**Hand-over after the visit to the switchgear builder**

They build control cabinets for unheated plant rooms and outdoor kiosks. Water condenses on the electronics on cold nights. They want a fanless finned heater that clips to the cabinet's mounting rail, low down, and keeps the air above its dew point. It may run for weeks unattended. A separate hygrostat switches it.

- **Output:** at least 130 W into air at 10 °C, on any supply from 110 to 240 V, 50/60 Hz, with no selector. It must not overheat if its air is blocked.
- **Supply:** behind a slow fuse of 6 A at most.
- **Room:** 100 mm wide, 80 mm deep including the rail foot, 200 mm high. They keep 100 mm free above it and 50 mm beside it.
- **Mass:** 1 kg at most.
- **Rail:** EN 60715, both TH 35-7.5 and TH 35-15. It goes on by hand with 60 N or less, sits without rattle and comes off with a screwdriver.
- **Wiring:** two supply wires from below, 0.5 to 2.5 mm², stripped 10 mm. Their fitters carry no torque tools. A 1.5 mm² wire must bear a 40 N pull.
- **Safety:** class II, as there is no earth wire at that place. Insulation bears 3 kV for one minute. IP20: a 12 mm test finger reaches nothing live, even during wiring. Once wired, the connections must be closed off, and opened again by hand.
- **Moisture:** condensation must not reach the heating element.

Volume is 20,000 a year. We make cabinet accessories and assemble by hand at benches, so nothing should need adjusting there. There is money for one set of tools, so one version has to cover all voltages.

The designer's answer:

## One heater for 110 and 240 V

A resistance wire that gives 130 W at 110 V gives (240/110)² = 4.8 times as much at 240 V, about 620 W. It would need a selector and a cut-out, and the brief rules out the selector. I take PTC ceramic. Its resistance climbs steeply near 220 °C, so the power settles at what the fins give off, on any voltage in the range. With blocked air the power falls.

Four bought plates, 24 x 15 x 2.5 mm, work in parallel. At 150 W and 110 V the heater draws 150/110 = 1.4 A.

## Getting 130 W out of a small body

From 220 °C plates to 10 °C air, 130 W allows (220 − 10)/130 = 1.6 K/W in all.

An element clamped to the back of a one-sided heat sink is simplest, but it uses one face of the plates. I estimate the path from plates to hub at 0.5 K/W through both faces. Through one face it is about 1.0, which with the fins makes 1.8 K/W and only 117 W. So the plates stand in a cavity in the middle of the body, with fins all round.

The body is one aluminium 6063 extrusion, 90 mm wide and 135 mm long. Its outline measures about 1.4 m, which gives 1.4 x 0.135 = 0.19 m². At an estimated 6.5 W/m²K that is 0.8 K/W, and 1.3 K/W with the core: about 160 W.

For hot plates 135 mm tall, the usual rule for free convection asks for gaps near 6 mm. The front fins stand 5.4 to 6.4 mm apart at their tips. The tips are 1.6 mm thick, and the fins thicken toward the root. Tips of 3 mm would add 483 mm of fin length x 1.4 x 135 mm, or 0.25 kg, and break the 1 kg limit.

A casting could vary along its height, but nothing here needs that. The extrusion is sawn, deburred and anodised. Its screw ports are open slots, so they need no mandrels of their own in the die.

## Pressing on brittle plates and insulating them

The plates need even pressure on both faces, and the body is unearthed. Screws or wedges would need setting at the bench. Instead the stack goes into a folded aluminium tube that a press closes:

- Two nickel-plated copper electrodes, 0.5 mm thick, lie on the plates.
- A PEEK frame keeps the plates in place. It is 3.3 mm thick in a 3.5 mm stack, so the force goes through the plates.
- Four turns of 0.05 mm polyimide film insulate the stack. The film runs 8 mm past the electrodes at the top and 11 mm past their tabs below.
- The tube has 1 mm walls, a fold in each side and faces that start bowed inward by 0.1 mm. Pressed flat, they stay sprung. I estimate 0.5 MPa on the plates.

The tube stands in a 24 x 6.7 mm cavity with 0.4 mm of heat-conducting silicone on each face. Silicone, 4 mm deep at each end, keeps moisture out.

## Keeping the plastic away from the heat

At 150 W the fins run 150 x 0.8 = 120 K above the air, near 130 °C. The terminal therefore sits under the body, in the incoming cool air. The base is glass-filled PPS, which stands the hub's heat. It is an open box with air gaps before and behind the hub, and carries the hub on a 2.5 mm deck.

Two 3.5 mm tapping screws hold the body from below. At rail height two ties on the back plate hook its rear ledges. They leave it free upward, so the body can grow in length. No polyamide touches it.

The fins are too hot to touch, and nothing in their look says so. A yellow hot-surface label, 14.5 mm wide over its rounded corners, therefore sticks to the front wall of the base. It isn't on the cover, which comes off for wiring. The fins stand 18.5 mm further forward, so the label sits low: its tip is 26 mm below them, and the fitter sees all of it from up to 54° above.

## Clipping on with less than 60 N

A one-piece plastic spring foot would lose force over years of warmth. I use three fixed hooks over the rail's upper lip and a sliding latch with a steel spring under the lower one. The spring gives 16 N at rest and 24 N with the latch drawn 3 mm.

The latch's ramp stands at 36° to the push. With friction of 0.25 the push is 24/(cot 50° − 0.25) = 41 N. Once behind the lip, a wedge on the latch bears on the rail before the latch reaches its upper stop, so the spring takes up the play on both rails. The latch's eye lies 16.5 mm to one side, clear of the supply wires.

## Wiring without a torque tool

Screw clamps depend on tightening torque, so I use push-wire clamps. Each pole has a tinned brass bar folded to an S. Its front bay takes the heater's lead from above, its rear bay the supply wire from below. Stainless leaf springs sit in both bays and press against the bar at both ends, so no contact force rests on plastic.

The supply spring's tip points inward at 55°, so a pull tightens it. It presses with an estimated 11 N on 1.5 mm². A button, pushed 2 mm with a small screwdriver, lifts it; I estimate 18 N. The button's collar then stops on the bar.

The thickest insulation on 2.5 mm² measures about 4 mm. It would stick in sockets like those of the leads, which narrow from 4.1 to 3.8 mm. The supply sockets are 0.5 mm wider: 4.6 mm at the mouth and 4.3 mm at the funnel. Live metal lies more than 7 mm behind the mouths. A 2.6 mm wall parts the poles, and 1.8 mm their mouths. A snap cover closes the bay after wiring.

## Making and buying

At 20,000 a year moulds pay for the base, latch, frame, terminal parts and cover. They need draft and even walls, and windows under the hooks save slides. Bars and leaf springs are cropped from strip and formed on a multi-slide; electrodes are blanked. Plates, screws, washers and warning labels are bought.

## Order of assembly

1. Weld the leads to the electrodes, lay up the stack, wrap it, slide it into the tube and press.
2. Turn the body upside down, seal its top end and let it cure. Stand the core on the seal, add the sleeve over the leads and pot.
3. Fit springs to bars. Load buttons and bars into the terminal housing and weld on its lid.
4. Stick the warning label on the base. Lay the latch spring and latch on it, and slide the latch down until its barb snaps in.
5. Slide the body onto the ties and screw it down.
6. Push the terminal onto the leads, then snap it into its seat.
7. Test insulation and power. The cover goes on after the supply is wired.

## Check against the brief

| Target | Verdict |
|---|---|
| 130 W at 10 °C, 110 to 240 V | to be tested; 160 W estimated |
| No overheating with blocked air, or in weeks unattended | to be tested, with the heat at base and terminal measured; the ceramic limits itself, but the body can near 220 °C |
| 6 A slow fuse | 1.4 A running; inrush, estimated at up to 9 A for seconds, to be tested |
| 100 x 80 x 200 mm | met: 90 x 70 x 178, and 181 high with the latch drawn |
| 1 kg | met: 0.82 kg |
| Both rails, no rattle | met by the sizes: with the latch at its upper stop, wedge and hooks leave 34.5 mm at most, and the narrowest rail has 34.7 mm |
| Clip on with 60 N, off with a screwdriver | 41 N worked out; to be tested |
| 0.5 to 2.5 mm², stripped 10 mm | met: 2.4 mm throat, 10.3 mm from funnel to stop, and a socket at least 4.3 mm wide down to the funnel for insulation of about 4 mm |
| 40 N wire pull | to be tested |
| Class II, 3 kV | to be tested |
| IP20 | met: the largest terminal opening onto live metal is 7.7 x 6.9 mm, too small for a 12 mm finger |
| Cover off by hand | to be tested; about 20 N estimated |
| Element kept dry | sealed at both ends; to be tested |
| Bench assembly, one version | met: no adjustment or selector |

Weak spots I accept:

- A plate 0.04 mm thinner than its neighbours gets only about 0.34 MPa by estimate. The supplier has to lap the plates to match.
- The output depends on the free space round the fins.
- The potted core can't be repaired.
- The supply spring reaches about 1100 MPa when released, which calls for strip of 1700 MPa grade.

One hazard stays open. The fins, near 130 °C, are too hot to touch. The label warns of them, but nothing guards them. The switchgear builder has yet to say who can reach them while the heater is on. If anyone can, it needs a guard, which isn't in the model yet.

design.py (build123d, millimetres) builds the pieces and their assembly, and ends with product, the parts list, where each made piece names the folder of its shop programs. Its other words: bodies: what moves as one, the first standing still; joins: how the copies of a body hold; joints: a tree, each at 0 in the pose drawn; after: joints that move first; flexible: thin and springy; stops: copies that meet at the end of a range; springs: their two ends; order: each copy with the way it comes from, and how far; show: about six seconds of the product at work; stands: false if it is held, hung or bolted down; mounted: what a wall, door or bench holds; set: formed after fitting; beside: lies by the product; in_place: wound, tied or threaded where it sits; yearly: how many are made in a year; spec: the ratings, loads, sizes and flows of such a product; tools: tool points with their payload; harnesses: wires and cables with their ends, holds and runs, cut to length.

FILE: design.py
"""Fanless PTC enclosure heater for a 35 mm rail: 110 to 240 V, 150 W, class II, behind the cabinet's slow fuse of 6 A at most."""
from math import copysign, cos, radians, sin, sqrt, tan

from build123d import *


DRAFT, PLAY, LOOSE, CORNER_R = 0.6, 0.2, 0.3, 0.5
LEAN = tan(radians(DRAFT))

# Finned body
BODY_W, BODY_L, BODY_Z, BODY_FRONT, BODY_REAR = 90, 135, 43, -30.5, 27.5
FRONT_FINS = {0: 22.5, 7.3: 22.5, 15.3: 22.5, 22.4: 11.5, 29.4: 9.5, 36.5: 4.5}  # x: free length
SIDE_FINS = {-23.5: 6, -16.4: 15, -8.2: 18, 0: 18, 8.2: 18, 17.4: 18, 26.7: 18}  # y: free length
REAR_FINS = {0: 19.5, 7.3: 19.5, 15.3: 19.5}
FIN_TIP, FIN_TAPER, FIN_R = 1.6, 0.5, 0.6
RIDGE_START, RIDGE_PITCH, RIDGE_H = 2, 1.2, 0.25
SHOULDER_X, SHOULDER_Y, CORNER_TIP = 29, -19, 2
HUB_D, WEB_T, SPINE_X, SPINE_Y, SPINE_T = 16, 7, 27, -14.5, 2.5
PORT_X, PORT_D, PORT_SLIT, LEDGE_X = 21, 2.8, 1.4, 22
SCREW_D, SCREW_L, SCREW_HEAD, SCREW_HEAD_H, SCREW_HOLE = 3.5, 16, 6.6, 2.9, 3.9
WASHER_D, WASHER_BORE, WASHER_T = 9, 4.3, 0.8
PORTS = [(PORT_X, 0), (-PORT_X, 0)]

# Heating core
WATTS, PTC_LIMIT_C = 150, 220
PTC_W, PTC_L, PTC_T, PTC_PITCH, PTC_COUNT = 15, 24, 2.5, 26, 4
ELECTRODE_T, ELECTRODE_L = 0.5, (PTC_COUNT - 1) * PTC_PITCH + PTC_L
TAB_X, TAB_W, TAB_L, STAMP_R = 3, 2.5, 6, 0.5
FRAME_W, WRAP_T, WRAP_R, CREEPAGE = 19, 0.2, 0.5, 8
STACK_T = PTC_T + 2 * ELECTRODE_T
TUBE_T, TUBE_BORE, FOLD_L, FOLD_R, CREASE_R, TUBE_OPEN, TUBE_CROWN = 1, 22, 2.5, 1.3, 0.4, 0.25, 0.1
POTTING_T, SEAL_T, LEAD_X, LEAD_D, LEAD_L, FERRULE_L = 0.4, 4, 0.8, 1.3, 43, 8
CAVITY_W, CAVITY_D, CAVITY_R = TUBE_BORE + 2 * TUBE_T, STACK_T + 2 * (WRAP_T + TUBE_T + POTTING_T), 0.8
CORE_L, CORE_Z = BODY_L - 2 * SEAL_T, BODY_Z + SEAL_T
STACK_Z = CORE_Z + CORE_L - CREEPAGE - ELECTRODE_L / 2
STACK = Location((0, 0, STACK_Z), (90, 0, 0))

# Sleeve over both leads
SLEEVE_D, SLEEVE_WALL, SLEEVE_L = 4.5, 0.5, 20.5
SLEEVE = Location((0, -5.2, 25.5), (-15, 0, 0))

# Base
BASE_W, BASE_FRONT, BASE_REAR, FLARE, WALL = 59, -12, 34, 4, 2
FOOT_H, FOOT_Y = 3, 29.5
BAY_W, BAY_WALL = 20.2, 1.6
NOTCH_Z, NOTCH_W, NOTCH_H, NOTCH_D, SCREEN_X = 21, 23.6, 7.6, 5.5, 14.5
WINDOW_Y, WINDOW_Z0, WINDOW_Z1 = -8, 7.3, 12
VENT_H, PLATE_Y, PLATE_TOP = 4, 28.5, 163
DECK_Y, DECK_T, LEAD_SLOT = 8, 2.5, 6
LABEL_W, LABEL_R, LABEL_T, LABEL_X, LABEL_Z = 16, 1, 0.25, 20.6, 4  # on the front wall, beside the cover and low enough to be seen under the fins
TIE_L, TIE_Y = 24, max(SIDE_FINS) - 1 - LOOSE
RIB_X = BAY_W / 2 + BAY_WALL - (BASE_REAR - BASE_FRONT) * LEAN - WALL / 2

# Foot for the top-hat rails TH 35-7.5 and TH 35-15 of EN 60715
RAIL_Z, RAIL_RECESS, RAIL_SLOT, CLIP_H = 125, 35.6, 1.6, 5.4
RAIL_LOW, RAIL_HIGH = RAIL_Z - RAIL_RECESS / 2, RAIL_Z + RAIL_RECESS / 2
HOOK_W, HOOK_T, HOOK_REACH, HOOK_XS = 10, 3, 3.4, (-21, 0, 21)
HOOK_FACE = [(1, 0), (RAIL_SLOT, 0.35), (1.9, 1.9), (4.4, HOOK_REACH)]  # behind the plate, below the root: seat, flank and lead-in
LATCH_W, LATCH_L, LATCH_TRAVEL, LATCH_ENTRY = 15, 36, 3, 6
NOSE_H, WEDGE_Z0, WEDGE_Z1, RAMP_L, RAMP_ANGLE = 2.5, 0.5, 1.5, 3.4, 36
EAR_L, EAR_ZS, TAIL_W, TONGUE_W, TONGUE_L, SLIT = 5, (37.5, 78, 98), 12, 5, 22, 1
EYE_X, EYE_W, EYE_H = 16.5, 5, 2
COIL_D, COIL_WIRE, COIL_L = 4, 0.7, 23
COIL_Y, COIL_Z = BASE_REAR + (COIL_D + PLAY) / 2, RAIL_LOW - 2.5 - COIL_L
LIP_X, LIP_L = LATCH_W / 2 + PLAY, EAR_L + LATCH_TRAVEL
LIP_W, EAR_W = RIB_X - WALL / 2 - LIP_X, 2 * (RIB_X - PLAY) - WALL

# Push-wire terminal for the wires of EN 60998-2-2, 0.5 to 2.5 mm2, stripped 10 mm: x across the poles, y down the wires, z from its face to its back
TERM_W, TERM_L, TERM_TILT, TERM_Y, TERM_Z = 19.2, 18, 25, -5.9, 8.5
TERM_NOSE_W, TERM_STEP = 15.6, (3, 6)
POLE_X, WIRE_X, ENTRY_D, MOUTH_H = 5, 1.8, 4.1, 6.9
SUPPLY_EXTRA = 0.5  # what the supply's sockets are wider than those of the leads, for the insulation on 2.5 mm2
BUTTON_D, BUTTON_PROUD, DIMPLE_D = 3.8, 0.8, 2.4
RECESS_D, CENTRE_WELL, CENTRE_HOLE, CENTRE_HOLE_Y, END_HOLE, END_HOLE_Z = 1, 5.4, 1.8, 2.2, 1, 2.4
FACE_RECESSES = [(-5.3, -5.8, 4, 2.4), (8.2, -5.6, 0.8, 2), (0, -1, 3.4, 3), (0, 6, 3.8, 7)]  # x, y, width, length
NOSE_D, BACK_L, TERM_END, POLE_W, SOCKET_D, THROAT_D, FUNNEL_L = 3.5, 21.5, 1.2, 7.4, 3.8, 2.4, 1.5
BACK_Y, POLE_L = (BACK_L - TERM_L) / 2, BACK_L - 2 * TERM_END
FACE_T, COLLAR_D, COLLAR_T, BLADE_T, BLADE_L, BUTTON_TRAVEL = 1.6, 5.3, 0.8, 1.2, 4.4, 2
TERMINAL = Location((0, TERM_Y, TERM_Z), (TERM_TILT - 90, 0, 0))

# Contacts: a bar folded to an S holds the twin spring between its floor and shelf, and the supply's spring between shelf and roof
STRIP_W, SLOT_W, BAR_T, BAR_R, STOP_Y = 6.7, BLADE_T + PLAY, 0.8, 0.7, 4
LEAF_T, LEAF_R, LEAF_ANGLE, TIP_ANGLE, TIP_L = 0.4, 1.6, 32, 55, 1.2
TWIN_BACK, TWIN_LEG, SINGLE_BACK, SINGLE_LEG = 8.8, 6.5, 12.4, 10.3
BOW_R, HEEL_Y = LEAF_R + LEAF_T, STOP_Y - BAR_R
KNEE_H = TIP_L * sin(radians(TIP_ANGLE)) + LEAF_R * (cos(radians(LEAF_ANGLE)) - cos(radians(TIP_ANGLE)))
KNEE_Y = SINGLE_BACK - HEEL_Y + BOW_R * sin(radians(LEAF_ANGLE)) - SINGLE_LEG * cos(radians(LEAF_ANGLE))
TWIN_H, SINGLE_H = (BOW_R * (1 + cos(radians(LEAF_ANGLE))) + leg * sin(radians(LEAF_ANGLE)) + KNEE_H for leg in (TWIN_LEG, SINGLE_LEG))
BAR_Z = FACE_T + COLLAR_T + BUTTON_TRAVEL
SHELF_Z = BAR_Z + BAR_T + TWIN_H
KNEE_Z, ROOF_Z = SHELF_Z + BAR_T + KNEE_H, SHELF_Z + BAR_T + SINGLE_H
LEAD_Z, SUPPLY_Z = (z + BAR_T + (THROAT_D + PLAY) / 2 for z in (BAR_Z, SHELF_Z))
TIER_Z = SUPPLY_Z - ENTRY_D / 2 - SUPPLY_EXTRA - TERM_END
SLOT_L, BRIDGE_L = HEEL_Y + BLADE_L / 2 + PLAY, 2
BAR_RUNS = [(STOP_Y + HEEL_Y, 90), (TWIN_H - 2 * BAR_R, 90), (2 * HEEL_Y, -90), (SINGLE_H - 2 * BAR_R, -90), (SINGLE_BACK, 0)]

# Terminal lid, and its seat in the base
LID_T, RIM_T, RIM_H, STANDOFF, CLAW_W, BARB, TENON_T, TENON_L = 1.2, 0.9, 1, 4, 11, 0.8, 1.6, 8
TERM_D = ROOF_Z + BAR_T + RIM_H
SEAT_L, CLAW_L = BACK_L + 2 * LID_T, LID_T + STANDOFF + WALL + PLAY
MORTISE_H = (TENON_L + LOOSE) * cos(radians(TERM_TILT)) + WALL * sin(radians(TERM_TILT))
LID = TERMINAL * Pos(0, BACK_Y, TERM_D)
SEAT = LID * Pos(Z=LID_T + STANDOFF)

# Terminal cover, pulled off for wiring
COVER_W, COVER_L, COVER_H, COVER_T, ARM_W = BAY_W + 2 * BAY_WALL - PLAY, 42, 5.5, 1.2, NOTCH_H - 2 * PLAY
ARM_T, DETENT, LUG_Y, LUG_W, LUG_H = 1, 0.45, 13, 3, 3
COVER_PLACE = Location((0, BASE_REAR + 20, 0), (0, 0, 90))


def block(x, z, width, height, y0, y1, mode=Mode.ADD):
    """A pad or pocket that has its full size at y0 and is drafted toward y1."""
    lean = abs(y1 - y0) * LEAN
    with Locations(Location((x, y0, z), (0, 0, 180 * (y1 < y0)))):
        return Wedge(width, abs(y1 - y0), height, lean, lean, width - lean, height - lean, align=(Align.CENTER, Align.MIN, Align.CENTER), mode=mode)


def symmetric(half):
    """A whole outline from the corners of its right half."""
    return half + [(-x, y) for x, y in reversed(half)]


def fin_half(depth):
    return FIN_TIP / 2 + depth * tan(radians(FIN_TAPER))


def base_half(y):
    return BASE_W / 2 + (y - BASE_FRONT) * tan(radians(FLARE))


def bay_half(y):
    return BAY_W / 2 - (y - BASE_FRONT) * LEAN


def in_terminal(x, y, z):
    return list((TERMINAL * Pos(x, y, z)).position)


def seat_corner(end, depth):
    """y and z of the seat's upper (-1) or lower (1) end, so deep behind its face."""
    return tuple((SEAT * Pos(0, end * (SEAT_L - PLAY) / 2, depth)).position)[1:]


def make_finned_body():
    side, stem, inner = BODY_W / 2, max(REAR_FINS), SPINE_X - SPINE_T
    fins = [(Pos(x, BODY_FRONT), length) for x, length in FRONT_FINS.items()]
    fins += [(Pos(x, BODY_REAR) * Rot(Z=180), length) for x, length in REAR_FINS.items()]
    fins += [(Pos(side, y) * Rot(Z=90), length) for y, length in SIDE_FINS.items()]
    with BuildPart() as body:
        with BuildSketch() as section:
            # Hub, web, shoulder, corner rib and spine of the right half
            Polygon((0, -HUB_D / 2), (stem, -HUB_D / 2), (stem + SPINE_T, -WEB_T / 2), (inner, -WEB_T / 2), (inner, SHOULDER_Y + SPINE_T),
                    (stem, SHOULDER_Y + SPINE_T), (stem, SHOULDER_Y), (SHOULDER_X, SHOULDER_Y), (side - CORNER_TIP, BODY_FRONT),
                    (side, BODY_FRONT), (side, BODY_FRONT + FIN_TIP), (SPINE_X, SPINE_Y), (SPINE_X, max(SIDE_FINS)),
                    (inner, max(SIDE_FINS)), (inner, WEB_T / 2), (stem + SPINE_T, WEB_T / 2), (stem, HUB_D / 2), (0, HUB_D / 2), align=None)
            for tip, length in fins:
                with Locations(tip):
                    Polygon(*symmetric([(fin_half(d), d) for d in (0, length + SPINE_T)]), align=None)
            with Locations(fins[-1][0]):  # the rearmost fin runs on inward, as a ledge for the tie of the back plate
                Polygon(*symmetric([(fin_half(d), d) for d in (0, side - LEDGE_X)]), align=None)
            fillet(section.vertices().filter_by(lambda v: v.X > 0.1), FIN_R)
            for tip, length in fins:  # serrated flanks
                steps = 2 * int((length - RIDGE_START - FIN_R) / RIDGE_PITCH)
                depths = [RIDGE_START + i * RIDGE_PITCH / 2 for i in range(steps + 1)]
                with Locations(tip):
                    Polygon(*symmetric([(fin_half(d) + i % 2 * RIDGE_H, d) for i, d in enumerate(depths)]), align=None)
            split(bisect_by=Plane.YZ)
            mirror(about=Plane.YZ)
            RectangleRounded(CAVITY_W, CAVITY_D, CAVITY_R, mode=Mode.SUBTRACT)
            with Locations(*PORTS):  # open screw ports
                Circle(PORT_D / 2, mode=Mode.SUBTRACT)
                Rectangle(PORT_SLIT, WEB_T, align=(Align.CENTER, Align.MIN), mode=Mode.SUBTRACT)
        extrude(amount=BODY_L)
    return body.part


def make_ptc_plate():
    with BuildPart() as plate:
        Box(PTC_W, PTC_L, PTC_T)
    return plate.part


def make_spacer_frame():
    """Thinner than the stack, so that the whole pressure goes through the plates."""
    web, hanging = PTC_PITCH - PTC_L, (Align.CENTER, Align.MAX)
    with BuildPart() as frame:
        with BuildSketch(Plane.XZ.offset(STACK_Z - CORE_Z)):
            RectangleRounded(FRAME_W, STACK_T - PLAY, WRAP_R)
        extrude(amount=-CORE_L)
        with BuildSketch():
            with GridLocations(0, PTC_PITCH, 1, PTC_COUNT):
                Rectangle(PTC_W + LOOSE, PTC_L + LOOSE)
            with Locations((0, -ELECTRODE_L / 2 - web)):  # room for the welds, parted by a tongue
                Rectangle(PTC_W, PTC_L, align=hanging)
                Rectangle(web, TAB_L, align=hanging, mode=Mode.SUBTRACT)
        extrude(amount=STACK_T, both=True, mode=Mode.SUBTRACT)
        with BuildSketch(*[Plane.XY.rotated((0, turn, 0)).offset((PTC_T - PLAY) / 2) for turn in (0, 180)]):  # beds of the electrodes
            Polygon(*electrode_outline(), align=None)
            offset(amount=LOOSE / 2, kind=Kind.INTERSECTION)
        extrude(amount=ELECTRODE_T, mode=Mode.SUBTRACT)
    return frame.part


def electrode_outline():
    x, y, tab0, tab1 = PTC_W / 2, ELECTRODE_L / 2, TAB_X - TAB_W / 2, TAB_X + TAB_W / 2
    return [(-x, y), (-x, -y), (tab0, -y), (tab0, -y - TAB_L), (tab1, -y - TAB_L), (tab1, -y), (x, -y), (x, y)]


def make_electrode():
    with BuildPart() as electrode:
        with BuildSketch() as blank:
            Polygon(*electrode_outline(), align=None)
            fillet(blank.vertices(), STAMP_R)
        extrude(amount=ELECTRODE_T)
    return electrode.part


def make_insulating_wrap():
    """Reinforced insulation: four turns of heat-conducting polyimide film."""
    with BuildPart() as wrap:
        with BuildSketch():
            RectangleRounded(FRAME_W + 2 * WRAP_T, STACK_T + 2 * WRAP_T, WRAP_R + WRAP_T)
            RectangleRounded(FRAME_W, STACK_T, WRAP_R, mode=Mode.SUBTRACT)
        extrude(amount=CORE_L)
    return wrap.part


def tube_bore(opened=0, crown=0):
    """The bore of the core tube, with a fold that points inward in each side wall."""
    x, y = TUBE_BORE / 2, STACK_T / 2 + WRAP_T + opened
    face = [(x / 3, y - crown), (FRAME_W / 2, y)] if crown else []
    with BuildSketch(mode=Mode.PRIVATE) as bore:
        Polygon(*symmetric([*[(u, -v) for u, v in face], (x, -y), (x - sqrt(FOLD_L**2 - y**2), 0), (x, y), *face[::-1]]), align=None)
        fillet(bore.vertices().filter_by(lambda v: abs(v.Y) < PLAY), FOLD_R)
        fillet(bore.vertices().filter_by(lambda v: abs(v.X) > x - PLAY), CREASE_R)
    return bore.sketch


def make_core_tube(opened=0, crown=0):
    """Extruded open, with its faces bowed inward. The press closes the folds, and the flattened faces stay sprung on the stack."""
    bore = tube_bore(opened, crown)
    with BuildPart() as tube:
        with BuildSketch():
            offset(bore, TUBE_T)
            add(bore, mode=Mode.SUBTRACT)
        extrude(amount=CORE_L)
    return tube.part


def make_top_seal():
    with BuildPart() as seal:
        with BuildSketch():
            RectangleRounded(CAVITY_W, CAVITY_D, CAVITY_R)
        extrude(amount=SEAL_T)
    return seal.part


def make_potting():
    """Heat-conducting silicone: beds both faces of the core in the hub, seals the lower end and holds the sleeve."""
    bore = tube_bore()
    with BuildPart() as potting:
        with BuildSketch():
            RectangleRounded(CAVITY_W, CAVITY_D, CAVITY_R)
        extrude(amount=SEAL_T + CORE_L)
        with BuildSketch(Plane.XY.offset(SEAL_T)):
            offset(bore, TUBE_T)
        extrude(amount=CORE_L, mode=Mode.SUBTRACT)
        with Locations(Pos(Z=-BODY_Z) * SLEEVE):
            Cylinder(SLEEVE_D / 2, 2 * SLEEVE_L, mode=Mode.SUBTRACT)
        with Locations((LEAD_X, 0), (-LEAD_X, 0)):
            Hole(LEAD_D / 2)
    return potting.part


def make_lead_sleeve():
    with BuildPart() as sleeve:
        with BuildSketch():
            Circle(SLEEVE_D / 2)
            Circle(SLEEVE_D / 2 - SLEEVE_WALL, mode=Mode.SUBTRACT)
        extrude(amount=SLEEVE_L)
    return sleeve.part


def bay_cutout():
    """Side outline of the window in each bay wall, which opens to the rear behind the seat."""
    y, z = seat_corner(-1, WALL)
    knee = WINDOW_Z1 + 2 * PLAY
    return [(BASE_REAR, 0), (BASE_REAR, z + PLAY), (y, z), (y + (z - knee) * tan(radians(TERM_TILT)), knee),
            (WINDOW_Y, WINDOW_Z1), (WINDOW_Y, WINDOW_Z0), (DECK_Y, WINDOW_Z0 - PLAY), (DECK_Y, 0)]


def plate_windows(under_hooks=0):
    """The blocks that are cut through the back plate under hooks and lips."""
    web, height = BASE_REAR - WALL, HOOK_REACH + 1
    return ([(x, RAIL_HIGH - height / 2, HOOK_W + 1, height, web, BASE_REAR + under_hooks) for x in HOOK_XS]
            + [(x, z - LATCH_TRAVEL / 2, 2 * LIP_W, LIP_L + 1, web, BASE_REAR + WALL + PLAY) for x in (LIP_X, -LIP_X) for z in EAR_ZS])


def tie_windows():
    """The blocks that are cut through the back plate, up to the undersides of the ties."""
    return [(s * (LEDGE_X - LOOSE + HOOK_T / 2), RAIL_Z, HOOK_T, TIE_L + 1, BASE_REAR, TIE_Y) for s in (1, -1)]


def make_base():
    front, rear, inner, clip = BASE_FRONT, BASE_REAR, BASE_FRONT + WALL, BASE_REAR + CLIP_H
    plate_z, plate_h, deck = (BODY_Z + PLATE_TOP) / 2, PLATE_TOP - BODY_Z, BODY_Z - DECK_T
    mortise = (SEAT * Pos(Z=WALL / 2)).position
    with BuildPart() as base:
        # Right half: a box that is open for the air, and the wall of the terminal bay
        with BuildSketch(Plane.XY.offset(FOOT_H)) as plan:
            Polygon((bay_half(front), front), (base_half(front), front), (base_half(rear), rear), (base_half(rear) - WALL, rear),
                    (base_half(inner) - WALL, inner), (bay_half(inner), inner), align=None)
            fillet(plan.vertices().filter_by(lambda v: v.X > BAY_W and v.Y < 0), CORNER_R)
        extrude(amount=BODY_Z - FOOT_H)
        with BuildSketch():
            Polygon((bay_half(front), front), (bay_half(front) + BAY_WALL, front), (bay_half(rear) + BAY_WALL, rear), (bay_half(rear), rear), align=None)
        extrude(amount=BODY_Z)
        with Locations((base_half(FOOT_Y) - WALL / 2, FOOT_Y, FOOT_H / 2)):  # rear foot
            Box(WALL - PLAY, WALL, FOOT_H)
        for x0, x1, y, lean in ((0, RIB_X, rear, -LEAN), (RIB_X, BASE_W / 2 - CORNER_R, DECK_Y, LEAN)):
            with BuildSketch(Plane.YZ.offset(x0)):  # deck under the hub, drafted forward in the bay and rearward beside it
                Polygon((front, BODY_Z), (front, deck + front * lean), (y, deck + y * lean), (y, BODY_Z), align=None)
            extrude(amount=x1 - x0)
        with Locations(SEAT):  # sloping seat of the terminal
            Box(RIB_X, SEAT_L - PLAY, WALL, align=(Align.MIN, Align.CENTER, Align.MIN))
        with BuildSketch(Plane.YZ.offset(bay_half(rear) - PLAY)):
            Polygon(*bay_cutout(), align=None)
        extrude(amount=2 * BAY_WALL, mode=Mode.SUBTRACT)
        block(SCREEN_X, (WINDOW_Z1 + deck) / 2, BAY_WALL, deck - WINDOW_Z1 + WALL, inner, 0)  # screen behind the notch
        for x, z in ((RIB_X, seat_corner(-1, WALL)[1] + PLAY), (HOOK_XS[-1], BODY_Z)):  # guide of the latch, and a rib under the rail
            block(x, (z + RAIL_LOW) / 2, WALL, RAIL_LOW - z, rear, clip)
        for z in EAR_ZS:  # lips over the ears of the latch, and its lower stop
            block((LIP_X + RIB_X) / 2, z - LATCH_TRAVEL / 2, RIB_X - LIP_X, LIP_L, rear, clip)
        block(RIB_X - WALL, RAIL_LOW - LATCH_L - LATCH_TRAVEL - WALL / 2, 2 * WALL, WALL, rear, clip)
        mirror(about=Plane.YZ)
        block(0, BODY_Z, BASE_W - 2 * WALL, 2 * VENT_H, front, -DECK_Y, Mode.SUBTRACT)  # air gap over the front wall
        block(0, BODY_Z, 2 * RIB_X - WALL, 2 * VENT_H, rear, DECK_Y, Mode.SUBTRACT)  # air passage behind the hub
        block(0, NOTCH_Z, NOTCH_W, NOTCH_H, front, front + NOTCH_D, Mode.SUBTRACT)  # notches for the cover
        block(0, BODY_Z, LEAD_SLOT, 2 * VENT_H, front, CAVITY_D / 2, Mode.SUBTRACT)  # slot for the leads
        block(0, mortise.Z, TENON_T + 2 * PLAY, MORTISE_H, mortise.Y + TENON_L / 2, DECK_Y, Mode.SUBTRACT)  # mortise in the seat
        with Locations(*PORTS):
            Hole(SCREW_HOLE / 2)
        # Back plate, with its rim, two ribs and two ties that hook the finned body at the height of the rail
        with BuildSketch(Plane.XY.offset(BODY_Z)):
            Polygon(*symmetric([(base_half(PLATE_Y), PLATE_Y), (base_half(rear), rear)]), align=None)
        extrude(amount=plate_h)
        block(0, plate_z - WALL / 2, 2 * (base_half(PLATE_Y) - WALL), plate_h - WALL + PLAY, PLATE_Y, rear - WALL, Mode.SUBTRACT)
        for s in (1, -1):
            block(s * RIB_X, plate_z - WALL / 2, WALL, plate_h, rear, PLATE_Y)
            block(s * (LEDGE_X - PLAY), RAIL_Z, 2 * (WALL + LOOSE), TIE_L, rear, TIE_Y - WALL)
        # Fixed hooks for the upper lip of the rail, and the seat of the spring
        for x in HOOK_XS:
            block(x, RAIL_HIGH + (HOOK_T - HOOK_REACH) / 2, HOOK_W, HOOK_T + HOOK_REACH, rear, clip)
        with BuildSketch(Plane.YZ):  # the recess: hooks and ribs lead the rail in, and a sloping seat draws it to the plate
            Polygon((rear, RAIL_HIGH), (rear, RAIL_LOW), (rear + RAIL_SLOT, RAIL_LOW), (clip, RAIL_LOW - CLIP_H), (clip, RAIL_HIGH - HOOK_REACH),
                    *[(rear + y, RAIL_HIGH - z) for y, z in reversed(HOOK_FACE)], align=None)
        extrude(amount=BASE_W / 2, both=True, mode=Mode.SUBTRACT)
        for window in plate_windows() + tie_windows():
            block(*window, Mode.SUBTRACT)
        block(0, COIL_Z - WALL / 2, COIL_D, WALL, rear, rear + COIL_D)
    return base.part


def make_warning_label():
    """Yellow triangle with the printed sign for a hot surface."""
    with BuildPart() as label:
        with BuildSketch(Plane.XZ) as face:
            Polygon((-LABEL_W / 2, 0), (LABEL_W / 2, 0), (0, LABEL_W * sin(radians(60))), align=None)
            fillet(face.vertices(), LABEL_R)
        extrude(amount=LABEL_T)
    return label.part


def make_rail_latch():
    """Drops in above its working place and slides down until its barb snaps under the back plate. On the rail its wedge takes the spring's force."""
    y0, y1, pocket = BASE_REAR + PLAY / 2, BASE_REAR + CLIP_H, COIL_L + WALL + LATCH_ENTRY + PLAY
    thin, nose, tail, tab, barb_z = BASE_REAR + WALL, BASE_REAR + RAIL_SLOT, TAIL_W / 2, EYE_X + EYE_W, BODY_Z - HOOK_T
    with BuildPart() as latch:
        block(0, RAIL_LOW + (NOSE_H - LATCH_L) / 2, LATCH_W, LATCH_L + NOSE_H, y0, y1)
        back = latch.faces().sort_by(Axis.Y)[-1]
        chamfer(back.edges().sort_by(Axis.Z)[-1], RAMP_L * tan(radians(RAMP_ANGLE)), RAMP_L, reference=back)
        with BuildSketch(Plane.YZ):  # wedge and slot for the lower lip of the rail
            Polygon((BASE_REAR, RAIL_LOW + WEDGE_Z0), (nose, RAIL_LOW + WEDGE_Z1), (nose, RAIL_Z), (BASE_REAR, RAIL_Z), align=None)
        extrude(amount=LATCH_W, both=True, mode=Mode.SUBTRACT)
        with BuildSketch(Plane.XZ.offset(-thin)) as plan:  # the tail ends beside the terminal, where a screwdriver passes under the front wall
            Polygon((-tail, COIL_Z), (-tail, TAIL_W), (tail, 0), (tab, 0), (tab, EYE_H + 2 * WALL), (tail, tab), (tail, COIL_Z), align=None)
            fillet(plan.vertices(), WALL)
            with Locations((EYE_X, WALL + EYE_H / 2)):
                RectangleRounded(EYE_W, EYE_H, CORNER_R, mode=Mode.SUBTRACT)
            with Locations((0, barb_z + TONGUE_L)):  # a slit frees the tongue
                Rectangle(TONGUE_W + 2 * SLIT, TONGUE_L + SLIT, align=(Align.CENTER, Align.MAX), mode=Mode.SUBTRACT)
                Rectangle(TONGUE_W, TONGUE_L, align=(Align.CENTER, Align.MAX))
            with Locations(*[(s * (EAR_W + TAIL_W) / 4, z) for s in (1, -1) for z in EAR_ZS]):
                Rectangle((EAR_W - TAIL_W) / 2, EAR_L)
        extrude(amount=thin - y0)
        block(0, BODY_Z - HOOK_T / 2, TONGUE_W, HOOK_T, y0, BASE_REAR - BARB)
        block(0, COIL_Z + COIL_L - pocket / 2, COIL_D + 3 * PLAY, pocket, y0, COIL_Y + COIL_D / 2 + PLAY, Mode.SUBTRACT)
        for x in (LATCH_W / 3, -LATCH_W / 3):  # cored beside the spring
            block(x, RAIL_LOW - LATCH_L / 2, WALL, LATCH_L - 2 * WALL, y1, thin, Mode.SUBTRACT)
    return latch.part


def make_latch_spring():
    with BuildPart() as spring:
        with BuildSketch():
            Circle(COIL_D / 2)
            Circle(COIL_D / 2 - COIL_WIRE, mode=Mode.SUBTRACT)
        extrude(amount=COIL_L)
    return spring.part


def pole_chambers():
    """One chamber for each pole, with a block for the entries at each end, and ribs that keep each wire in its lane."""
    slope, over = tan(radians(LEAF_ANGLE)), 0.5
    with BuildPart(mode=Mode.PRIVATE) as chambers:
        with BuildSketch(Plane.XY.offset(TERM_D)):
            with Locations((POLE_X, BACK_Y)):
                Rectangle(POLE_W, POLE_L)
        extrude(amount=BAR_Z - TERM_D, taper=DRAFT)
        for end, y, z, rib in ((-1, STOP_Y + PLAY / 2, LEAD_Z, LEAD_Z + THROAT_D / 2), (1, STOP_Y + BAR_T + PLAY / 2, SUPPLY_Z, SUPPLY_Z + LOOSE)):
            low, high = z + THROAT_D / 2 + over, z + ENTRY_D / 2 + over
            with BuildSketch(Plane.YZ):
                Polygon(*[(end * u, v) for u, v in ((y, BAR_Z), (POLE_L, BAR_Z), (POLE_L, high), (y + PLAY + (high - low) / slope, high),
                                                    (y + (low - BAR_Z) * LEAN, low))][::end], align=None)
            extrude(amount=TERM_W, mode=Mode.SUBTRACT)
            with BuildSketch(Plane.XY.offset(BAR_Z)):
                with Locations((POLE_X, end * (COLLAR_D + PLAY))):
                    Rectangle(BLADE_T, COLLAR_D)
            extrude(amount=rib - BAR_Z, taper=DRAFT, mode=Mode.SUBTRACT)
        with BuildSketch(Plane.XY.offset(FACE_T)):  # room for the button's collar
            with Locations((POLE_X, 0)):
                Circle((COLLAR_D + LOOSE) / 2)
        extrude(amount=BAR_Z - FACE_T)
        mirror(about=Plane.YZ)
    return chambers.part


def make_terminal_housing():
    top, bottom, side = -TERM_L / 2, BACK_Y + BACK_L / 2, TERM_W / 2
    entries = [(POLE_X + w, LEAD_Z, top, -STOP_Y, MOUTH_H, 0) for w in (-WIRE_X, WIRE_X)]
    entries += [(POLE_X - WIRE_X, SUPPLY_Z, bottom, STOP_Y + BAR_T, ENTRY_D, SUPPLY_EXTRA)]  # widened sideways and downward, clear of the spring
    with BuildPart() as housing:
        with BuildSketch():
            with Locations((0, BACK_Y)):
                RectangleRounded(TERM_W, BACK_L, CORNER_R)
        extrude(amount=TERM_D)
        draft(housing.faces().filter_by(Plane.XY, reverse=True), Plane.XY.offset(TERM_D), -DRAFT)
        with BuildSketch():  # the face narrows to a nose
            Polygon(*symmetric([(TERM_NOSE_W / 2, bottom), (TERM_NOSE_W / 2, TERM_STEP[1]), (side, TERM_STEP[0]), (side, BACK_L)]), align=None)
        extrude(amount=NOSE_D, taper=DRAFT, mode=Mode.SUBTRACT)
        with BuildSketch():  # only the supply's tier has the full length
            with Locations((0, TERM_L)):
                Rectangle(2 * TERM_W, TERM_L)
        extrude(amount=TIER_Z, taper=DRAFT, mode=Mode.SUBTRACT)
        for x, z, mouth, throat, height, extra in entries:  # a socket takes in the wire's insulation, and a funnel the bare conductor
            for s in (1, -1):
                for y, w, h, more in ((mouth, ENTRY_D, height, extra), (throat + copysign(FUNNEL_L, mouth), SOCKET_D, SOCKET_D, extra),
                                      (throat, THROAT_D, THROAT_D, 0)):
                    with BuildSketch(Plane.XZ.offset(-y)):
                        with Locations((s * x, z - (h + more - w) / 2)):
                            RectangleRounded(w + more, h + more, (w + more) / 2 - PLAY)
                loft(ruled=True, mode=Mode.SUBTRACT)
        add(pole_chambers(), mode=Mode.SUBTRACT)
        for x in (POLE_X, -POLE_X):  # cored out in front of the supply entries
            for width, z0, z1 in ((POLE_W - TERM_END, NOSE_D + TERM_END, TIER_Z - PLAY), (NOSE_D, FACE_T, LEAD_Z)):
                block(x, (z0 + z1) / 2, width, z1 - z0, bottom, STOP_Y + BAR_T + WALL, Mode.SUBTRACT)
        with Locations((POLE_X, 0), (-POLE_X, 0)):  # guides of the buttons
            Cylinder((BUTTON_D + LOOSE) / 2, 2 * FACE_T, mode=Mode.SUBTRACT)
        block(0, END_HOLE_Z, END_HOLE, END_HOLE, top, top + WALL, Mode.SUBTRACT)
        with BuildSketch():
            for x, y, width, length in FACE_RECESSES:
                with Locations((x, y)):
                    Rectangle(width, length)
            with Locations((0, CENTRE_HOLE_Y)):
                Circle(CENTRE_WELL / 2)
        extrude(amount=RECESS_D, mode=Mode.SUBTRACT)
        with Locations((0, CENTRE_HOLE_Y)):
            Cylinder(CENTRE_HOLE / 2, 2 * NOSE_D, mode=Mode.SUBTRACT)
    return housing.part


def make_terminal_lid(melt=0):
    """melt: what its rims are moulded larger than the chambers, a side, for the shear joint of the weld."""
    catch, y = CLAW_L, SEAT_L / 2
    with BuildPart() as lid:
        with BuildSketch():
            RectangleRounded(TERM_W, SEAT_L + 2 * LID_T, CORNER_R)
            with GridLocations(0, SEAT_L - LID_T, 1, 2):  # windows under the barbs, outside the housing
                Rectangle(CLAW_W, LID_T, mode=Mode.SUBTRACT)
        extrude(amount=LID_T)
        with BuildSketch(Plane.YZ):  # claws that snap over the seat in the base
            Polygon((y, LID_T), (y + LID_T, LID_T), (y + LID_T - PLAY, catch + WALL), (y + PLAY, catch + WALL),
                    (y - BARB, catch + BARB / 2), (y - BARB, catch), (y - PLAY / 2, catch), align=None)
            mirror(about=Plane.YZ)
        extrude(amount=CLAW_W / 2, both=True)
        with BuildSketch(Plane.XY.offset(LID_T)):  # ribs that stand on the seat
            with GridLocations(TERM_NOSE_W - WALL, 0, 2, 1):
                Rectangle(LID_T, BACK_L)
        extrude(amount=STANDOFF, taper=DRAFT)
        with BuildSketch(Plane.XY.offset(LID_T)):  # tenon that carries a pull on the wires into the seat
            Rectangle(TENON_T, TENON_L)
        extrude(amount=CLAW_L - LID_T, taper=DRAFT)
        with BuildSketch():  # rims close the chambers all round and hold the bars down
            with GridLocations(2 * POLE_X, 0, 2, 1):
                Rectangle(POLE_W + 2 * melt, POLE_L + 2 * melt)
                Rectangle(POLE_W - 2 * RIM_T, POLE_L - 2 * RIM_T, mode=Mode.SUBTRACT)
        extrude(amount=-RIM_H)
        chamfer([edge for end in lid.faces().group_by(Axis.Z)[0] for edge in end.outer_wire().edges()], LOOSE)
    return lid.part


def make_push_button():
    with BuildPart() as button:
        with BuildSketch(Plane.XY.offset(-BUTTON_PROUD)):
            Circle(BUTTON_D / 2)
        extrude(amount=BUTTON_PROUD + FACE_T)
        with Locations((0, 0, -BUTTON_PROUD)):  # dimple for the screwdriver
            Cone(DIMPLE_D / 2, DIMPLE_D / 3, DIMPLE_D / 3, align=(Align.CENTER, Align.CENTER, Align.MIN), mode=Mode.SUBTRACT)
        with BuildSketch(Plane.XY.offset(FACE_T)):  # collar: ends the travel both ways, and makes 5 mm of creepage from face to bar
            Circle(COLLAR_D / 2)
        extrude(amount=COLLAR_T)
        with BuildSketch(Plane.XY.offset(FACE_T)):  # blade that parts the lanes and lifts the supply's spring at its knee
            SlotOverall(BLADE_L, BLADE_T, rotation=90)
        extrude(amount=KNEE_Z - FACE_T)
    return button.part


def bent_strip(runs, thickness, radius):
    """A strip that starts along x, on z = 0. runs: each straight length, and the bend after it."""
    with BuildPart(mode=Mode.PRIVATE) as strip:
        with BuildSketch(Plane.XZ):
            with BuildLine():
                at, way = Vector(0, thickness / 2), Vector(1, 0)
                for length, bend in runs:
                    line = Line(at, at + way * length)
                    if bend:
                        arc = JernArc(line @ 1, way, radius + thickness / 2, bend)
                        at, way = arc @ 1, arc % 1
            trace(line_width=thickness)
        extrude(amount=STRIP_W / 2, both=True)
    return strip.part


def make_current_bar():
    """Takes the whole force of both springs, and its webs stop the wires."""
    with BuildPart() as bar:
        add(bent_strip(BAR_RUNS, BAR_T, BAR_R))
        for x, height in ((0, BAR_T), (STOP_Y + HEEL_Y - SLOT_L, TWIN_H + 2 * BAR_T)):  # slot for blade and ribs
            with Locations((x, 0)):
                Box(POLE_L, SLOT_W, height, align=(Align.MIN, Align.CENTER, Align.MIN), mode=Mode.SUBTRACT)
    return bar.part


def leaf_runs(back, leg):
    """Back, bow, leg, knee and tip of a clamp spring. The tip points inward, so that a pull tightens it."""
    return [(back, 180 - LEAF_ANGLE), (leg, LEAF_ANGLE - TIP_ANGLE), (TIP_L, 0)]


def make_twin_spring():
    with BuildPart() as spring:
        add(bent_strip(leaf_runs(TWIN_BACK, TWIN_LEG), LEAF_T, LEAF_R))
        Box(2 * POLE_L, SLOT_W, 2 * POLE_L, mode=Mode.SUBTRACT)
        with Locations((SLOT_L, 0)):  # a bridge joins the two halves beside the blade
            Box(BRIDGE_L, SLOT_W, LEAF_T, align=(Align.MIN, Align.CENTER, Align.MIN))
    return spring.part


def make_single_spring():
    with BuildPart() as spring:
        add(bent_strip(leaf_runs(SINGLE_BACK, SINGLE_LEG), LEAF_T, LEAF_R))
        with Locations(Location((HEEL_Y + KNEE_Y, 0, SINGLE_H - KNEE_H), (0, LEAF_ANGLE, 0))):  # notch for the blade
            Box(3 * TIP_L, SLOT_W, 3 * TIP_L, align=(Align.MAX, Align.CENTER, Align.CENTER), mode=Mode.SUBTRACT)
    return spring.part


def make_cover():
    x, crest = COVER_W / 2, NOTCH_W / 2 + DETENT
    with BuildPart() as cover:
        for side, inset, mode in ((0, 0, Mode.ADD), (ARM_T, COVER_T, Mode.SUBTRACT)):
            with BuildSketch(Plane.YX):
                Rectangle(COVER_L - 2 * inset, COVER_W - 2 * side)
            extrude(amount=COVER_H - inset, taper=DRAFT, mode=mode)
        fillet(cover.edges().filter_by_position(Axis.Z, -COVER_H - PLAY, -PLAY), CORNER_R)
        with BuildSketch(Plane.YZ):  # round-ended slits free the arms
            with GridLocations(ARM_W + COVER_T, 0, 2, 1):
                SlotOverall(2 * (COVER_H - COVER_T), COVER_T, rotation=90)
        extrude(amount=COVER_W, both=True, mode=Mode.SUBTRACT)
        with BuildSketch(Plane.XZ):  # arms catch at 45 degrees behind the front wall in the notches, and let go under a pull
            Polygon((x - ARM_T, 0), (x, 0), (x, WALL - PLAY), (crest, WALL + DETENT), (crest, WALL + DETENT + LOOSE),
                    (x - PLAY, 2 * WALL + DETENT), (x - ARM_T + PLAY / 2, 2 * WALL + DETENT), align=None)
            mirror(about=Plane.YZ)
        extrude(amount=ARM_W / 2, both=True)
        with BuildSketch(Plane.XY.offset(COVER_T - COVER_H)):  # lugs enter between the bay walls and take a push from the side
            with GridLocations(BAY_W - PLAY / 2 - LUG_W, 2 * LUG_Y, 2, 2):
                Rectangle(LUG_W, COVER_T)
        extrude(amount=COVER_H - COVER_T + LUG_H, taper=DRAFT)
        with BuildSketch(Plane.XY.offset(COVER_T - COVER_H)):  # their ties to the side walls
            with GridLocations(BAY_W, 2 * LUG_Y, 2, 2):
                Rectangle(WALL, ARM_T)
        extrude(amount=COVER_H - COVER_T - PLAY, taper=DRAFT)
    return cover.part


def make_screw():
    with BuildPart() as screw:
        with BuildSketch(Plane.XZ):
            Polygon((0, -SCREW_L), (SCREW_D / 10, -SCREW_L), (SCREW_D / 2, PORT_D - SCREW_L), (SCREW_D / 2, 0), (SCREW_HEAD / 2, 0),
                    (SCREW_HEAD / 2, SCREW_HEAD_H), (0, SCREW_HEAD_H), align=None)
        revolve()
        fillet(screw.edges().sort_by(Axis.Z)[-1], SCREW_D / 3)
        with BuildSketch(Plane.XY.offset(SCREW_HEAD_H)):  # cross recess
            for turn in (0, 90):
                Rectangle(SCREW_D, SCREW_D / 4, rotation=turn)
        extrude(amount=-1.5, mode=Mode.SUBTRACT)
    return screw.part


def make_washer():
    with BuildPart() as washer:
        with BuildSketch():
            Circle(WASHER_D / 2)
            Circle(WASHER_BORE / 2, mode=Mode.SUBTRACT)
        extrude(amount=WASHER_T)
    return washer.part

if __name__ == "__main__":
    plate, electrode, screw, washer = make_ptc_plate(), make_electrode(), make_screw(), make_washer()
    button, bar, twin, single = make_push_button(), make_current_bar(), make_twin_spring(), make_single_spring()
    assembly = Compound(children=[
        Location() * make_base(),  # Base-1
        Location((LABEL_X, BASE_FRONT, LABEL_Z)) * make_warning_label(),  # Warning label-1
        Location((0, 0, BODY_Z)) * make_finned_body(),  # Finned body-1
        *[STACK * place * plate for place in GridLocations(0, PTC_PITCH, 1, PTC_COUNT)],  # PTC plate
        STACK * make_spacer_frame(),  # Spacer frame-1
        *[STACK * Rot(Y=turn) * Pos(Z=PTC_T / 2) * electrode for turn in (180, 0)],  # Electrode
        Location((0, 0, CORE_Z)) * make_insulating_wrap(),  # Insulating wrap-1
        Location((0, 0, CORE_Z)) * make_core_tube(),  # Core tube-1
        Location((0, 0, CORE_Z + CORE_L)) * make_top_seal(),  # Top seal-1
        Location((0, 0, BODY_Z)) * make_potting(),  # Potting-1
        SLEEVE * make_lead_sleeve(),  # Lead sleeve-1
        *[Location((x, y, BODY_Z - DECK_T - WASHER_T)) * washer for x, y in PORTS],  # Washer
        *[Location((x, y, BODY_Z - DECK_T - WASHER_T), (180, 0, 0)) * screw for x, y in PORTS],  # Screw
        Location() * make_rail_latch(),  # Rail latch-1
        Location((0, COIL_Y, COIL_Z)) * make_latch_spring(),  # Latch spring-1
        TERMINAL * make_terminal_housing(),  # Terminal housing-1
        LID * make_terminal_lid(),  # Terminal lid-1
        *[TERMINAL * Pos(x, 0) * button for x in (-POLE_X, POLE_X)],  # Push button
        *[TERMINAL * Location((x, -STOP_Y, BAR_Z), (0, 0, 90)) * bar for x in (-POLE_X, POLE_X)],  # Current bar
        *[TERMINAL * Location((x, HEEL_Y, SHELF_Z), (180, 0, 90)) * twin for x in (-POLE_X, POLE_X)],  # Twin spring
        *[TERMINAL * Location((x, -HEEL_Y, ROOF_Z), (180, 0, -90)) * single for x in (-POLE_X, POLE_X)],  # Single spring
        COVER_PLACE * Pos(Z=COVER_H) * make_cover(),  # Cover-1
    ])

UP, DOWN, REARWARD, FORWARD = [0, 0, 1], [0, 0, -1], [0, 1, 0], [0, -1, 0]
INWARD = [0, cos(radians(TERM_TILT)), sin(radians(TERM_TILT))]
WIRE_OUT = [0, -INWARD[2], INWARD[1]]
PLATES = [f"PTC plate-{i + 1}" for i in range(PTC_COUNT)]
POLES = [(1, -1, "N"), (2, 1, "L")]  # copy, side, net
WELD_Z = STACK_Z - ELECTRODE_L / 2 - TAB_L + 1

product = {
    "name": "PTC enclosure heater 150 W",
    "yearly": 20000,
    "pieces": {
        "Base": {"folder": "base", "material": "PPS-GF40", "finish": "#1c2025 plastic"},
        "Warning label": {"bought": f"self-adhesive hot-surface label, triangle {LABEL_W} mm, polycarbonate film",
                          "material": "PC V0", "finish": "#f2c318 plastic", "grams": 0.03},
        "Finned body": {"folder": "finned_body", "material": "aluminium 6063-T6", "finish": "anodised aluminium"},
        "PTC plate": {"bought": f"PTC heating element {PTC_L} x {PTC_W} x {PTC_T}, self-limiting, 110-240 V {WATTS / PTC_COUNT} W",
                      "material": "ceramic", "finish": "grey", "grams": 5.2},
        "Spacer frame": {"folder": "spacer_frame", "material": "PEEK", "finish": "#c8b89a plastic"},
        "Electrode": {"folder": "electrode", "material": "copper ETP", "finish": "nickel"},
        # The wrap is polyimide film
        "Insulating wrap": {"folder": "insulating_wrap", "material": "insulation winding", "finish": "#b8701a plastic", "flexible": True},
        "Core tube": {"folder": "core_tube", "material": "aluminium 6063-T6", "finish": "aluminium", "set": True},
        "Top seal": {"folder": "top_seal", "material": "silicone", "finish": "grey rubber"},
        "Potting": {"folder": "potting", "material": "silicone", "finish": "grey rubber"},
        "Lead sleeve": {"folder": "lead_sleeve", "material": "silicone", "finish": "#8c2426 plastic"},
        "Screw": {"bought": f"TAPPING {SCREW_D}x{SCREW_L}"},
        "Washer": {"bought": "ISO7089 M4"},
        "Rail latch": {"folder": "rail_latch", "material": "PA6-GF30 V0", "finish": "#1c2025 plastic"},
        "Latch spring": {"folder": "latch_spring", "material": "stainless steel 304", "finish": "stainless steel"},
        "Terminal housing": {"folder": "terminal_housing", "material": "PA6 V0", "finish": "#2e3338 plastic"},
        "Terminal lid": {"folder": "terminal_lid", "material": "PA6 V0", "finish": "#2e3338 plastic"},
        "Push button": {"folder": "push_button", "material": "PA6 V0", "finish": "#2e3338 plastic"},
        "Current bar": {"folder": "current_bar", "material": "brass C260", "finish": "tin"},
        # The clamp springs are of spring strip to EN 10151, +C1700
        "Twin spring": {"folder": "twin_spring", "material": "stainless spring steel 301", "finish": "stainless steel", "flexible": True},
        "Single spring": {"folder": "single_spring", "material": "stainless spring steel 301", "finish": "stainless steel", "flexible": True},
        "Cover": {"folder": "cover", "material": "PC V0", "finish": "#d8323c plastic"},
    },
    "bodies": {"frame": ["Base-1"], "latch": ["Rail latch-1"], **{f"button {net}": [f"Push button-{i}"] for i, _, net in POLES}},
    "joins": [
        ["Core tube-1", "Insulating wrap-1", "crimp"],
        ["Top seal-1", "Finned body-1", "glue"],  # the silicone cures in place and sticks by itself
        *[["Potting-1", copy, "glue"] for copy in ("Finned body-1", "Core tube-1", "Lead sleeve-1")],
        ["Terminal lid-1", "Terminal housing-1", "weld"],  # ultrasonic, with a shear joint round each chamber
        ["Terminal lid-1", "Base-1", "snap"],
        ["Warning label-1", "Base-1", "glue"],
        ["Rail latch-1", "Base-1", "snap"],
    ],
    "joints": [
        {"name": "latch", "type": "slide", "on": "frame", "moves": "latch", "at": [0, COIL_Y, COIL_Z], "axis": DOWN, "range": [0, LATCH_TRAVEL]},
        *[{"name": f"release {net}", "type": "slide", "on": "frame", "moves": f"button {net}", "at": in_terminal(s * POLE_X, 0, 0),
           "axis": INWARD, "range": [0, BUTTON_TRAVEL]} for _, s, net in POLES],
    ],
    "stops": [
        {"joint": "latch", "at": 0, "between": ["Rail latch-1", "Base-1"]},
        {"joint": "latch", "at": LATCH_TRAVEL, "between": ["Rail latch-1", "Base-1"]},
        *[{"joint": f"release {net}", "at": at, "between": [f"Push button-{i}", other]}
          for i, _, net in POLES for at, other in ((0, "Terminal housing-1"), (BUTTON_TRAVEL, f"Current bar-{i}"))],
    ],
    "springs": [
        {"copy": "Latch spring-1", "from": ["frame", [0, COIL_Y, COIL_Z]], "to": ["latch", [0, COIL_Y, COIL_Z + COIL_L]]},
        *[{"copy": f"Single spring-{i}", "from": ["frame", in_terminal(s * POLE_X, 0, ROOF_Z)],
           "to": [f"button {net}", in_terminal(s * POLE_X, KNEE_Y, KNEE_Z)]} for i, s, net in POLES],
    ],
    "order": [
        {"put": ["Base-1"]},
        {"put": ["Warning label-1"], "from": FORWARD, "travel": 15},
        {"put": ["Latch spring-1"], "from": REARWARD, "travel": 15},
        {"put": ["Rail latch-1"], "path": [[0, 0, LATCH_ENTRY], [0, 25, 0]]},
        {"group": "core", "steps": [
            {"put": ["Electrode-1"]},
            {"put": ["Spacer frame-1"], "from": FORWARD, "travel": 15},
            {"put": PLATES, "from": FORWARD, "travel": 15},
            {"put": ["Electrode-2"], "from": FORWARD, "travel": 15},
            {"put": ["Insulating wrap-1"], "in_place": "wound"},
            {"put": ["Core tube-1"], "from": UP, "travel": BODY_L}]},
        {"group": "heater", "steps": [  # built upside down, so that the core stands on the cured top seal
            {"put": ["Finned body-1"]},
            {"put": ["Top seal-1"], "in_place": "poured"},
            {"put": ["@core"], "from": DOWN, "travel": BODY_L},
            {"put": ["Lead sleeve-1"], "from": DOWN, "travel": 25},
            {"put": ["Potting-1"], "in_place": "poured"}]},
        {"put": ["@heater"], "from": UP, "travel": BODY_L},
        {"put": ["Washer-1", "Washer-2"], "from": DOWN, "travel": 60},
        {"put": ["Screw-1", "Screw-2"], "from": DOWN, "travel": 60},
        *[{"group": f"contact {net}", "steps": [
            {"put": [f"Current bar-{i}"]},
            {"put": [f"Twin spring-{i}"], "from": WIRE_OUT, "travel": 20},
            {"put": [f"Single spring-{i}"], "from": [-c for c in WIRE_OUT], "travel": 20}]} for i, _, net in POLES],
        {"group": "terminal", "steps": [
            {"put": ["Terminal housing-1"]},
            *[{"put": copies, "from": INWARD, "travel": 30} for copies in
              (["Push button-1", "Push button-2"], ["@contact N"], ["@contact L"], ["Terminal lid-1"])]]},
        {"put": ["@terminal"], "path": [[-5 * c for c in INWARD], [-40 * c for c in WIRE_OUT]]},  # up onto the leads, then back into its seat
        {"put": ["Cover-1"], "from": REARWARD, "travel": 20},  # laid by; the fitter snaps it into the notches after wiring
    ],
    "harnesses": [{
        "name": f"Lead {net}", "after": "@terminal",  # welded on before wrapping, and potted with the sleeve
        "ends": {"tab": {"on": f"Electrode-{i}", "by": "weld", "at": [s * TAB_X, -s * (PTC_T - LEAD_D) / 2, WELD_Z], "out": DOWN,
                         "after": f"Electrode-{i}"},
                 "pole": {"on": f"Current bar-{i}", "by": "ferrule", "out": WIRE_OUT,  # its collar sits in the funnel, and its pin reaches the bar's web
                          "at": in_terminal(s * (POLE_X - WIRE_X), HEEL_Y - FERRULE_L, BAR_Z + BAR_T + LEAD_D / 2)}},
        # Potted straight: the slack outside lets the ferrule go home before the terminal snaps into its seat
        "runs": [["tab", LEAD_L, [s * LEAD_X, 0, CORE_Z], *[list((SLEEVE * Pos(s * LEAD_X, 0, z)).position) for z in (SLEEVE_L / 2, 0)], "pole"]],
        "wires": [[net, "tab.1", "pole.1", "0.5 mm2 PTFE 600 V black", 1.4]]} for i, s, net in POLES],
    "show": [{"move": {joint: at}, "seconds": 1} for joint, travel in
             (("latch", LATCH_TRAVEL), ("release N", BUTTON_TRAVEL), ("release L", BUTTON_TRAVEL)) for at in (travel, 0)],
    "stands": False, "mounted": ["Base-1"], "beside": ["Cover-1"],
    "spec": {"mates": [["Base-1", "DIN foot"]], "swap": {"pull": FORWARD, "grip": "Base-1", "release": "latch", "live": False, "tools": True},
             # Runs on 110 to 240 V; the current is that at 110 V, and the power that in air at 10 C
             "volts": 230, "watts": WATTS, "amps": 1.4, "hz": 50, "ip": 20, "class": "II", "cooling": "AN", "size": [BODY_W, 70, BODY_Z + BODY_L], "grams": 820,
             "hot": {name: PTC_LIMIT_C for name in PLATES}},
}
